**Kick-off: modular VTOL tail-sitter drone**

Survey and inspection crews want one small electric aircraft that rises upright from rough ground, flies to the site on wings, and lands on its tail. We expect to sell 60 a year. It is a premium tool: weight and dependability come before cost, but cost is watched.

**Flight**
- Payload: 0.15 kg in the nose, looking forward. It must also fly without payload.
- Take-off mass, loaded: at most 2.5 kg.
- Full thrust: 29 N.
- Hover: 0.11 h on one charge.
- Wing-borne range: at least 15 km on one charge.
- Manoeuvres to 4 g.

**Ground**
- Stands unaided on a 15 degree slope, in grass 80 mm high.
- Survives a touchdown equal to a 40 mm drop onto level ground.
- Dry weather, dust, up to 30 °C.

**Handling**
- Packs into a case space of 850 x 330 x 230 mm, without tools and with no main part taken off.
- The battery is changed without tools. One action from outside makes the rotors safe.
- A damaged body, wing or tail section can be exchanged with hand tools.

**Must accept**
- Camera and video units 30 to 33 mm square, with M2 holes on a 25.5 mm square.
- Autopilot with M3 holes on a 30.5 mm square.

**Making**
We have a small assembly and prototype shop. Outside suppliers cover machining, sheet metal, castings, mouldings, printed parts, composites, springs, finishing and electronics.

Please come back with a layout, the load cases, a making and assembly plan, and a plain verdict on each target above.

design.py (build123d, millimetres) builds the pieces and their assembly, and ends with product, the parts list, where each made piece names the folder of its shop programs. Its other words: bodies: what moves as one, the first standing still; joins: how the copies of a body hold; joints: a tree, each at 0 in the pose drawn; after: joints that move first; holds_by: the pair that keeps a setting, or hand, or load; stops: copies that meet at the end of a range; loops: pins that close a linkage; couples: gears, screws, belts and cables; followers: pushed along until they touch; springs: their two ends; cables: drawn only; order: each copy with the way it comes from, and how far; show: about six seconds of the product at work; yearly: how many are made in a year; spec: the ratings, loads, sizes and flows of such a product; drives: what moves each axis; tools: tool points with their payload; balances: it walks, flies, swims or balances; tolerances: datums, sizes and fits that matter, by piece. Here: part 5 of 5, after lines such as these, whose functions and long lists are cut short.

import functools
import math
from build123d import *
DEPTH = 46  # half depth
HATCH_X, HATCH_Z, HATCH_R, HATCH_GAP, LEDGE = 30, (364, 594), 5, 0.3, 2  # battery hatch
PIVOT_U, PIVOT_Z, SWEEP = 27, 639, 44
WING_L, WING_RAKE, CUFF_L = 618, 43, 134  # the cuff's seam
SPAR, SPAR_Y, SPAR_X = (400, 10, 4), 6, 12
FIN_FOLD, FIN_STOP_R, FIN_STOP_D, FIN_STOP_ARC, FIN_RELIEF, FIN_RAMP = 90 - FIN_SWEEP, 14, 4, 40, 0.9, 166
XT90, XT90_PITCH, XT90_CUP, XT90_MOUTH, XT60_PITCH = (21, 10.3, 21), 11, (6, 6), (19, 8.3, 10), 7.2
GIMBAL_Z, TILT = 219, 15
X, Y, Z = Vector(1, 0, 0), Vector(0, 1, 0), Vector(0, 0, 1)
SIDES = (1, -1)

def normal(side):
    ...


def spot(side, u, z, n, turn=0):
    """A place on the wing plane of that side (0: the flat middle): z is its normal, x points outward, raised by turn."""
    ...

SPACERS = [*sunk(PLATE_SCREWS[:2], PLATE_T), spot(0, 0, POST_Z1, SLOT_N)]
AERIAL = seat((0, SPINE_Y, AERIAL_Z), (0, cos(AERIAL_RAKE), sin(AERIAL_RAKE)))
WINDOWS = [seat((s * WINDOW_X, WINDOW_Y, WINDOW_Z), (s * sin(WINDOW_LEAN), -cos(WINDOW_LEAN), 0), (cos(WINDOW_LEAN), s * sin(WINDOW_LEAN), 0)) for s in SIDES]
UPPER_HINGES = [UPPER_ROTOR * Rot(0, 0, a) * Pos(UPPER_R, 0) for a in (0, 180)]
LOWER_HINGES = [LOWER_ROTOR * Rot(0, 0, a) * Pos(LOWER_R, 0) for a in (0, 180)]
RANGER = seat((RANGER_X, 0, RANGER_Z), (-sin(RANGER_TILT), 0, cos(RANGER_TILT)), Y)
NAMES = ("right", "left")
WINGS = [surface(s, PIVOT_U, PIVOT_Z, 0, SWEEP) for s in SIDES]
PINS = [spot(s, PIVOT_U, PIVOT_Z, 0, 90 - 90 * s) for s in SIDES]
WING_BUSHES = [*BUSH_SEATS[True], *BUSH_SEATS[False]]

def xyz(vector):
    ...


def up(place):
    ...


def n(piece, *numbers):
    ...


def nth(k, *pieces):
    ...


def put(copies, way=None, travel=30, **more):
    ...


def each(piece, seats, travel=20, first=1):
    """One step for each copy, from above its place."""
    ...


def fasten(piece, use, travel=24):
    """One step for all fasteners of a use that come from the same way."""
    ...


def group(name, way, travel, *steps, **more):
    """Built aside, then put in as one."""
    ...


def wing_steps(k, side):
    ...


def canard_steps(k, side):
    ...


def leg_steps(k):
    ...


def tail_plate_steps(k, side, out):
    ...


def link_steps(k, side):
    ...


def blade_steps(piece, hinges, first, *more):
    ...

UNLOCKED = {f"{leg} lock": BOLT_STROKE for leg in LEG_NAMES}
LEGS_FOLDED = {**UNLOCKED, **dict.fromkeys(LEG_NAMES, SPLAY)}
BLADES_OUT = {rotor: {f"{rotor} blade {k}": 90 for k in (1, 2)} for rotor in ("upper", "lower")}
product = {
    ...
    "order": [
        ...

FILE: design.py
        *group("front shell", -Y, 80, put("Front shell-1"), *fasten("Insert M2.5", "Front shell-1", 10), put("Nose window-1", Z, 10), put("Pitot tube-1", Z, 20), put("Compass-1", -Z, 10),
               *each("Window bezel", WINDOWS), *each("Satellite receiver", WINDOWS), *each("Window pane", WINDOWS)),
        *group("tray", Y, 40, put("Equipment tray-1"), *fasten("Insert M3", "Equipment tray-1", 10)),
        *[put(f"Speed controller-{k}", path=[[s * 5, 0, 0], [0, 60, 0]]) for k, s in enumerate(SIDES, 1)], *fasten("Long tapping screw", "tray", 65),
        # tail module
        *group("tail module", -Z, 30, put("Leg frame-1"), *fasten("Insert M2.5", "Leg frame-1", 10), *fasten("Insert M3", "Leg frame-1", 10),
               put("Rangefinder-1", path=[xyz(up(RANGER) * 8), [-12, 0, 0], [0, 0, 40]]), put("Arming socket-1", -X, 40), *[step for k in range(1, 5) for step in leg_steps(k)],
               *group("tail drive", -Z, 130,
                      put("Motor platform-1"), put("Motor sleeve-1", Z, 20), put(nth(1, "Hollow motor stator", "Hollow motor bell"), -Z, 20), *fasten("Screw M3x6", "hanging motor"),
                      *group("standing motor", Z, 70, put("Motor plate-1"), put(nth(1, "Long motor stator", "Long motor bell"), Z, 70), *fasten("Screw M3x6", "standing motor")),
                      *fasten("Screw M2.5x5", "motor plate"), put(n("Lead tie", 1, 2), in_place="tied"), put("Gimbal ring-1", -Z, 70),
                      *[step for k, s in ((3, 1), (4, -1)) for step in (put(f"Gimbal shim-{k}", s * Y, 10), put(nth(k, "Gimbal bearing outer", "Gimbal bearing inner"), s * Y, 10))], *fasten("Screw M3x10", "yaw"),
                      put("Gimbal shim-1", X, 10), put("Gimbal shim-2", -X, 10), *tail_plate_steps(1, "right", X), *tail_plate_steps(2, "left", -X), *fasten("Screw M3x10", "pitch"),
                      *group("tail bulkhead", Y, 70, put("Tail bulkhead-1"), *fasten("Insert M2.5", "Tail bulkhead-1", 10)), *fasten("Screw M2.5x6", "tail bulkhead"),
                      *link_steps(1, "right"), *link_steps(2, "left"), *fasten("Screw M2x10", "right horn"), *fasten("Screw M2x10", "left horn"), *fasten("Screw M2x10", "tab"),
                      put("Tail cowl-1", -Z, 60), *fasten("Screw M2.5x5", "cowl"),
                      *group("upper rotor", -Z, 40, put("Upper hub-1"), put(nth(1, "Steady bearing outer", "Steady bearing inner"), -Z, 10), *blade_steps("Upper blade", UPPER_HINGES, 1, "Blade washer")),
                      *fasten("Screw M2.5x6", "hub"), put("Spinner-1", -Z, 100), *fasten("Screw M2.5x5", "spinner", 40),
                      *group("lower rotor", -Z, 80, put("Lower hub-1"), *blade_steps("Lower blade", LOWER_HINGES, 3))),
               *fasten("Screw M2.5x5", "tail")),
        put(n("Frame washer", 1, 2, 3, 4), -Z, 40), *fasten("Screw M3x6", "leg frame", 45),
        *group("tail shell", -Z, 235, put("Right tail shell-1"), put("Left tail shell-1", -X, 10)), *fasten("Screw M2.5x5", "tail shell"),
        # spine
        *group("spine", -Y, 30, put("Spine base-1"), *fasten("Insert M3", "Spine base-1", 10), *fasten("Insert M4", "Spine base-1", 10),
               put(nth(1, "Gear motor", "Gear motor shaft"), path=[[0, 0, -14], [0, -25, 0]]), *fasten("Screw M2x5", "gear motor", 8), put("Screw coupling-1", path=[[0, 0, 7], [0, -25, 0]]),
               *[step for k, (side, s) in enumerate(zip(NAMES, SIDES), 1) for step in (put(f"{side.title()} fin spring-1", normal(s), 15), put(f"Fin-{k}", normal(s), 15), put(nth(k, "Fin plunger", "Fin plunger ball"), Z, 15))],
               *fasten("Shoulder screw", "fins"),
               *group("screw drive", None, 0, put("Screw cage-1"), put(nth(1, "Lower screw bearing outer", "Lower screw bearing inner"), -Z, 10), put(nth(1, "Upper screw bearing outer", "Upper screw bearing inner"), Z, 10),
                      *group("crosshead", -Y, 25, put("Crosshead-1"), *fasten("Insert M3", "Crosshead-1", 10), put("Lead nut-1", -Y, 20)),
                      put(n("Guide rod", 1, 2), Z, 65), put("Lead screw-1", -Z, 75), put("Screw shim-1", Z, 10), put("Locknut-1", Z, 10), path=[[0, 0, 7], [0, -25, 0]]),
               *fasten("Set screw", "motor shaft", 8), *fasten("Set screw", "lead screw", 8),
               *group("wings", -Y, 30, put("Inner pivot plate-1"), *each("Wing bush", WING_BUSHES[:2], 6), *each("Plate spacer", SPACERS, 10),
                      *group("pivot web", -Y, 15, put("Pivot web-1"), put(n("Plate dowel", 1, 2), -Y, 15)),
                      *group("outer plate", -Y, 15, put("Outer pivot plate-1"), *each("Wing bush", WING_BUSHES[2:], 6, 3)), *fasten("Screw M3x14", "plates"),
                      *wing_steps(1, "right"), *wing_steps(2, "left"), put("Encoder magnet-1", -normal(1), 10),
                      put(n("Encoder spacer", 1, 2), -normal(1), 10), put("Encoder board-1", -normal(1), 10), *fasten("Screw M2x8", "encoder"),
                      *each("Sweep lever", PINS), *each("Lever washer", PINS), *fasten("Screw M3x6", "lever")),
               *[put(f"Sweep link-{k}", path=[xyz(spot(s, 0, 0, 0).x_axis.direction * 6), [0, -15, 0]]) for k, s in enumerate(SIDES, 1)],
               *[put(nth(k, "Limit switch", "Limit switch plunger"), normal(1), 15) for k in (1, 2)],
               *fasten("Shoulder screw", "right lever"), *fasten("Shoulder screw", "left lever"), *fasten("Shoulder screw", "crosshead")),
        *fasten("Screw M3x12", "wing mount"), *fasten("Screw M2.5x16", "cage"),
        *group("spine cover", -Y, 30, put("Spine cover-1"), *fasten("Insert M3", "Spine cover-1", 10), *group("dorsal fin", -Y, 10, put("Dorsal fin-1"), put("Aerial-1", up(AERIAL), 85)), *fasten("Tapping screw", "dorsal fin"),
               *group("nub", -Y, 10, put("Aerial nub-1"), put("Video aerial-1", Y, 10))),
        *fasten("Screw M3x20", "spine", 100),
        # canards, boards and payload
        *canard_steps(1, "right"), *canard_steps(2, "left"),
        put("Power board-1", Y, 30), *fasten("Tapping screw", "power board"), put(n("Damper", 1, 2, 3, 4), Y, 20), put("Autopilot-1", Y, 20), *fasten("Screw M3x6", "autopilot"),
        *group("payload", Y, 80, put("Nose bulkhead-1"), put("Belly camera-1", -Z, 10), *fasten("Screw M2x5", "belly camera"),
               put("Camera-1", Z, 10), put("Video transmitter-1", -Z, 10), *fasten("Screw M2x16", "camera")),
        # cover and battery
        *group("back cover", Y, 50, put("Back cover-1"), put("Belly window-1", Y, 10)), *fasten("Screw M2.5x6", "back", 40),
        put("Battery-1", Y, 50), put("Battery strap-1", in_place="threaded"), put("Battery plug-1", path=[[0, 0, -XT90_MOUTH[2] - 1], [0, 30, 0]]),
        put("Battery hatch-1", path=[[0, 0, -5], [0, 20, 0]], turn={"at": [0, DEPTH, HATCH_Z[1]], "axis": [1, 0, 0], "angle": 6}), put("Arming plug-1", -X, 20),
    ],
    "show": [
        {"move": {"upper rotor": 180, **BLADES_OUT["upper"]}, "seconds": 0.4},
        {"move": {"upper rotor": 540, "lower rotor": 360, **BLADES_OUT["lower"]}, "seconds": 0.4, "steady": True},
        {"move": {"upper rotor": 1260, "lower rotor": 1440, "thrust pitch": TILT, "right wing sweep": -SWEEP / 2}, "seconds": 0.9, "steady": True},
        {"move": {"upper rotor": 2160, "lower rotor": 2520, "thrust pitch": 0, "thrust yaw": TILT, "right wing sweep": -SWEEP, "right canard": 20, "left canard": 20}, "seconds": 0.9, "steady": True},
        {"move": {"upper rotor": 3060, "lower rotor": 3600, "thrust pitch": -TILT, "thrust yaw": 0, "right canard": -20, "left canard": 20}, "seconds": 0.9, "steady": True},
        {"move": {"upper rotor": 3960, "lower rotor": 4680, "thrust pitch": 0, "thrust yaw": -TILT, "right wing sweep": -SWEEP / 2, "right canard": 20, "left canard": -20}, "seconds": 0.9, "steady": True},
        {"move": {"upper rotor": 4500, "lower rotor": 5040, "thrust yaw": 0, "right wing sweep": 0, "right canard": 0, "left canard": 0, **dict.fromkeys(BLADES_OUT["lower"], 0)}, "seconds": 0.7},
        {"move": {"upper rotor": 4680}, "seconds": 0.3},
        {"move": {**UNLOCKED, **dict.fromkeys(BLADES_OUT["upper"], 0)}, "seconds": 0.4},
        {"move": LEGS_FOLDED, "seconds": 0.6},
        {"move": {**dict.fromkeys(UNLOCKED, 0), "right wing sweep": 90 - SWEEP, "right fin": FIN_FOLD, "left fin": FIN_FOLD}, "seconds": 1},
    ],
    "spec": {"grams": 1700, "volts": 21.6, "watts": 770, "run_hours": 0.11,
             "loads": [*[{"on": f"{NAMES[k].title()} wing panel-1", "newtons": 30, "way": xyz(normal(s)), "at": xyz((WINGS[k] * Pos(0.45 * WING_L, SPAR_Y)).position)} for k, s in enumerate(SIDES)],
                       {"joint": "right wing sweep", "newton_metres": 2}, {"on": "Motor platform-1", "newtons": 29, "way": [0, 0, 1], "at": [0, 0, GIMBAL_Z]}]},
}
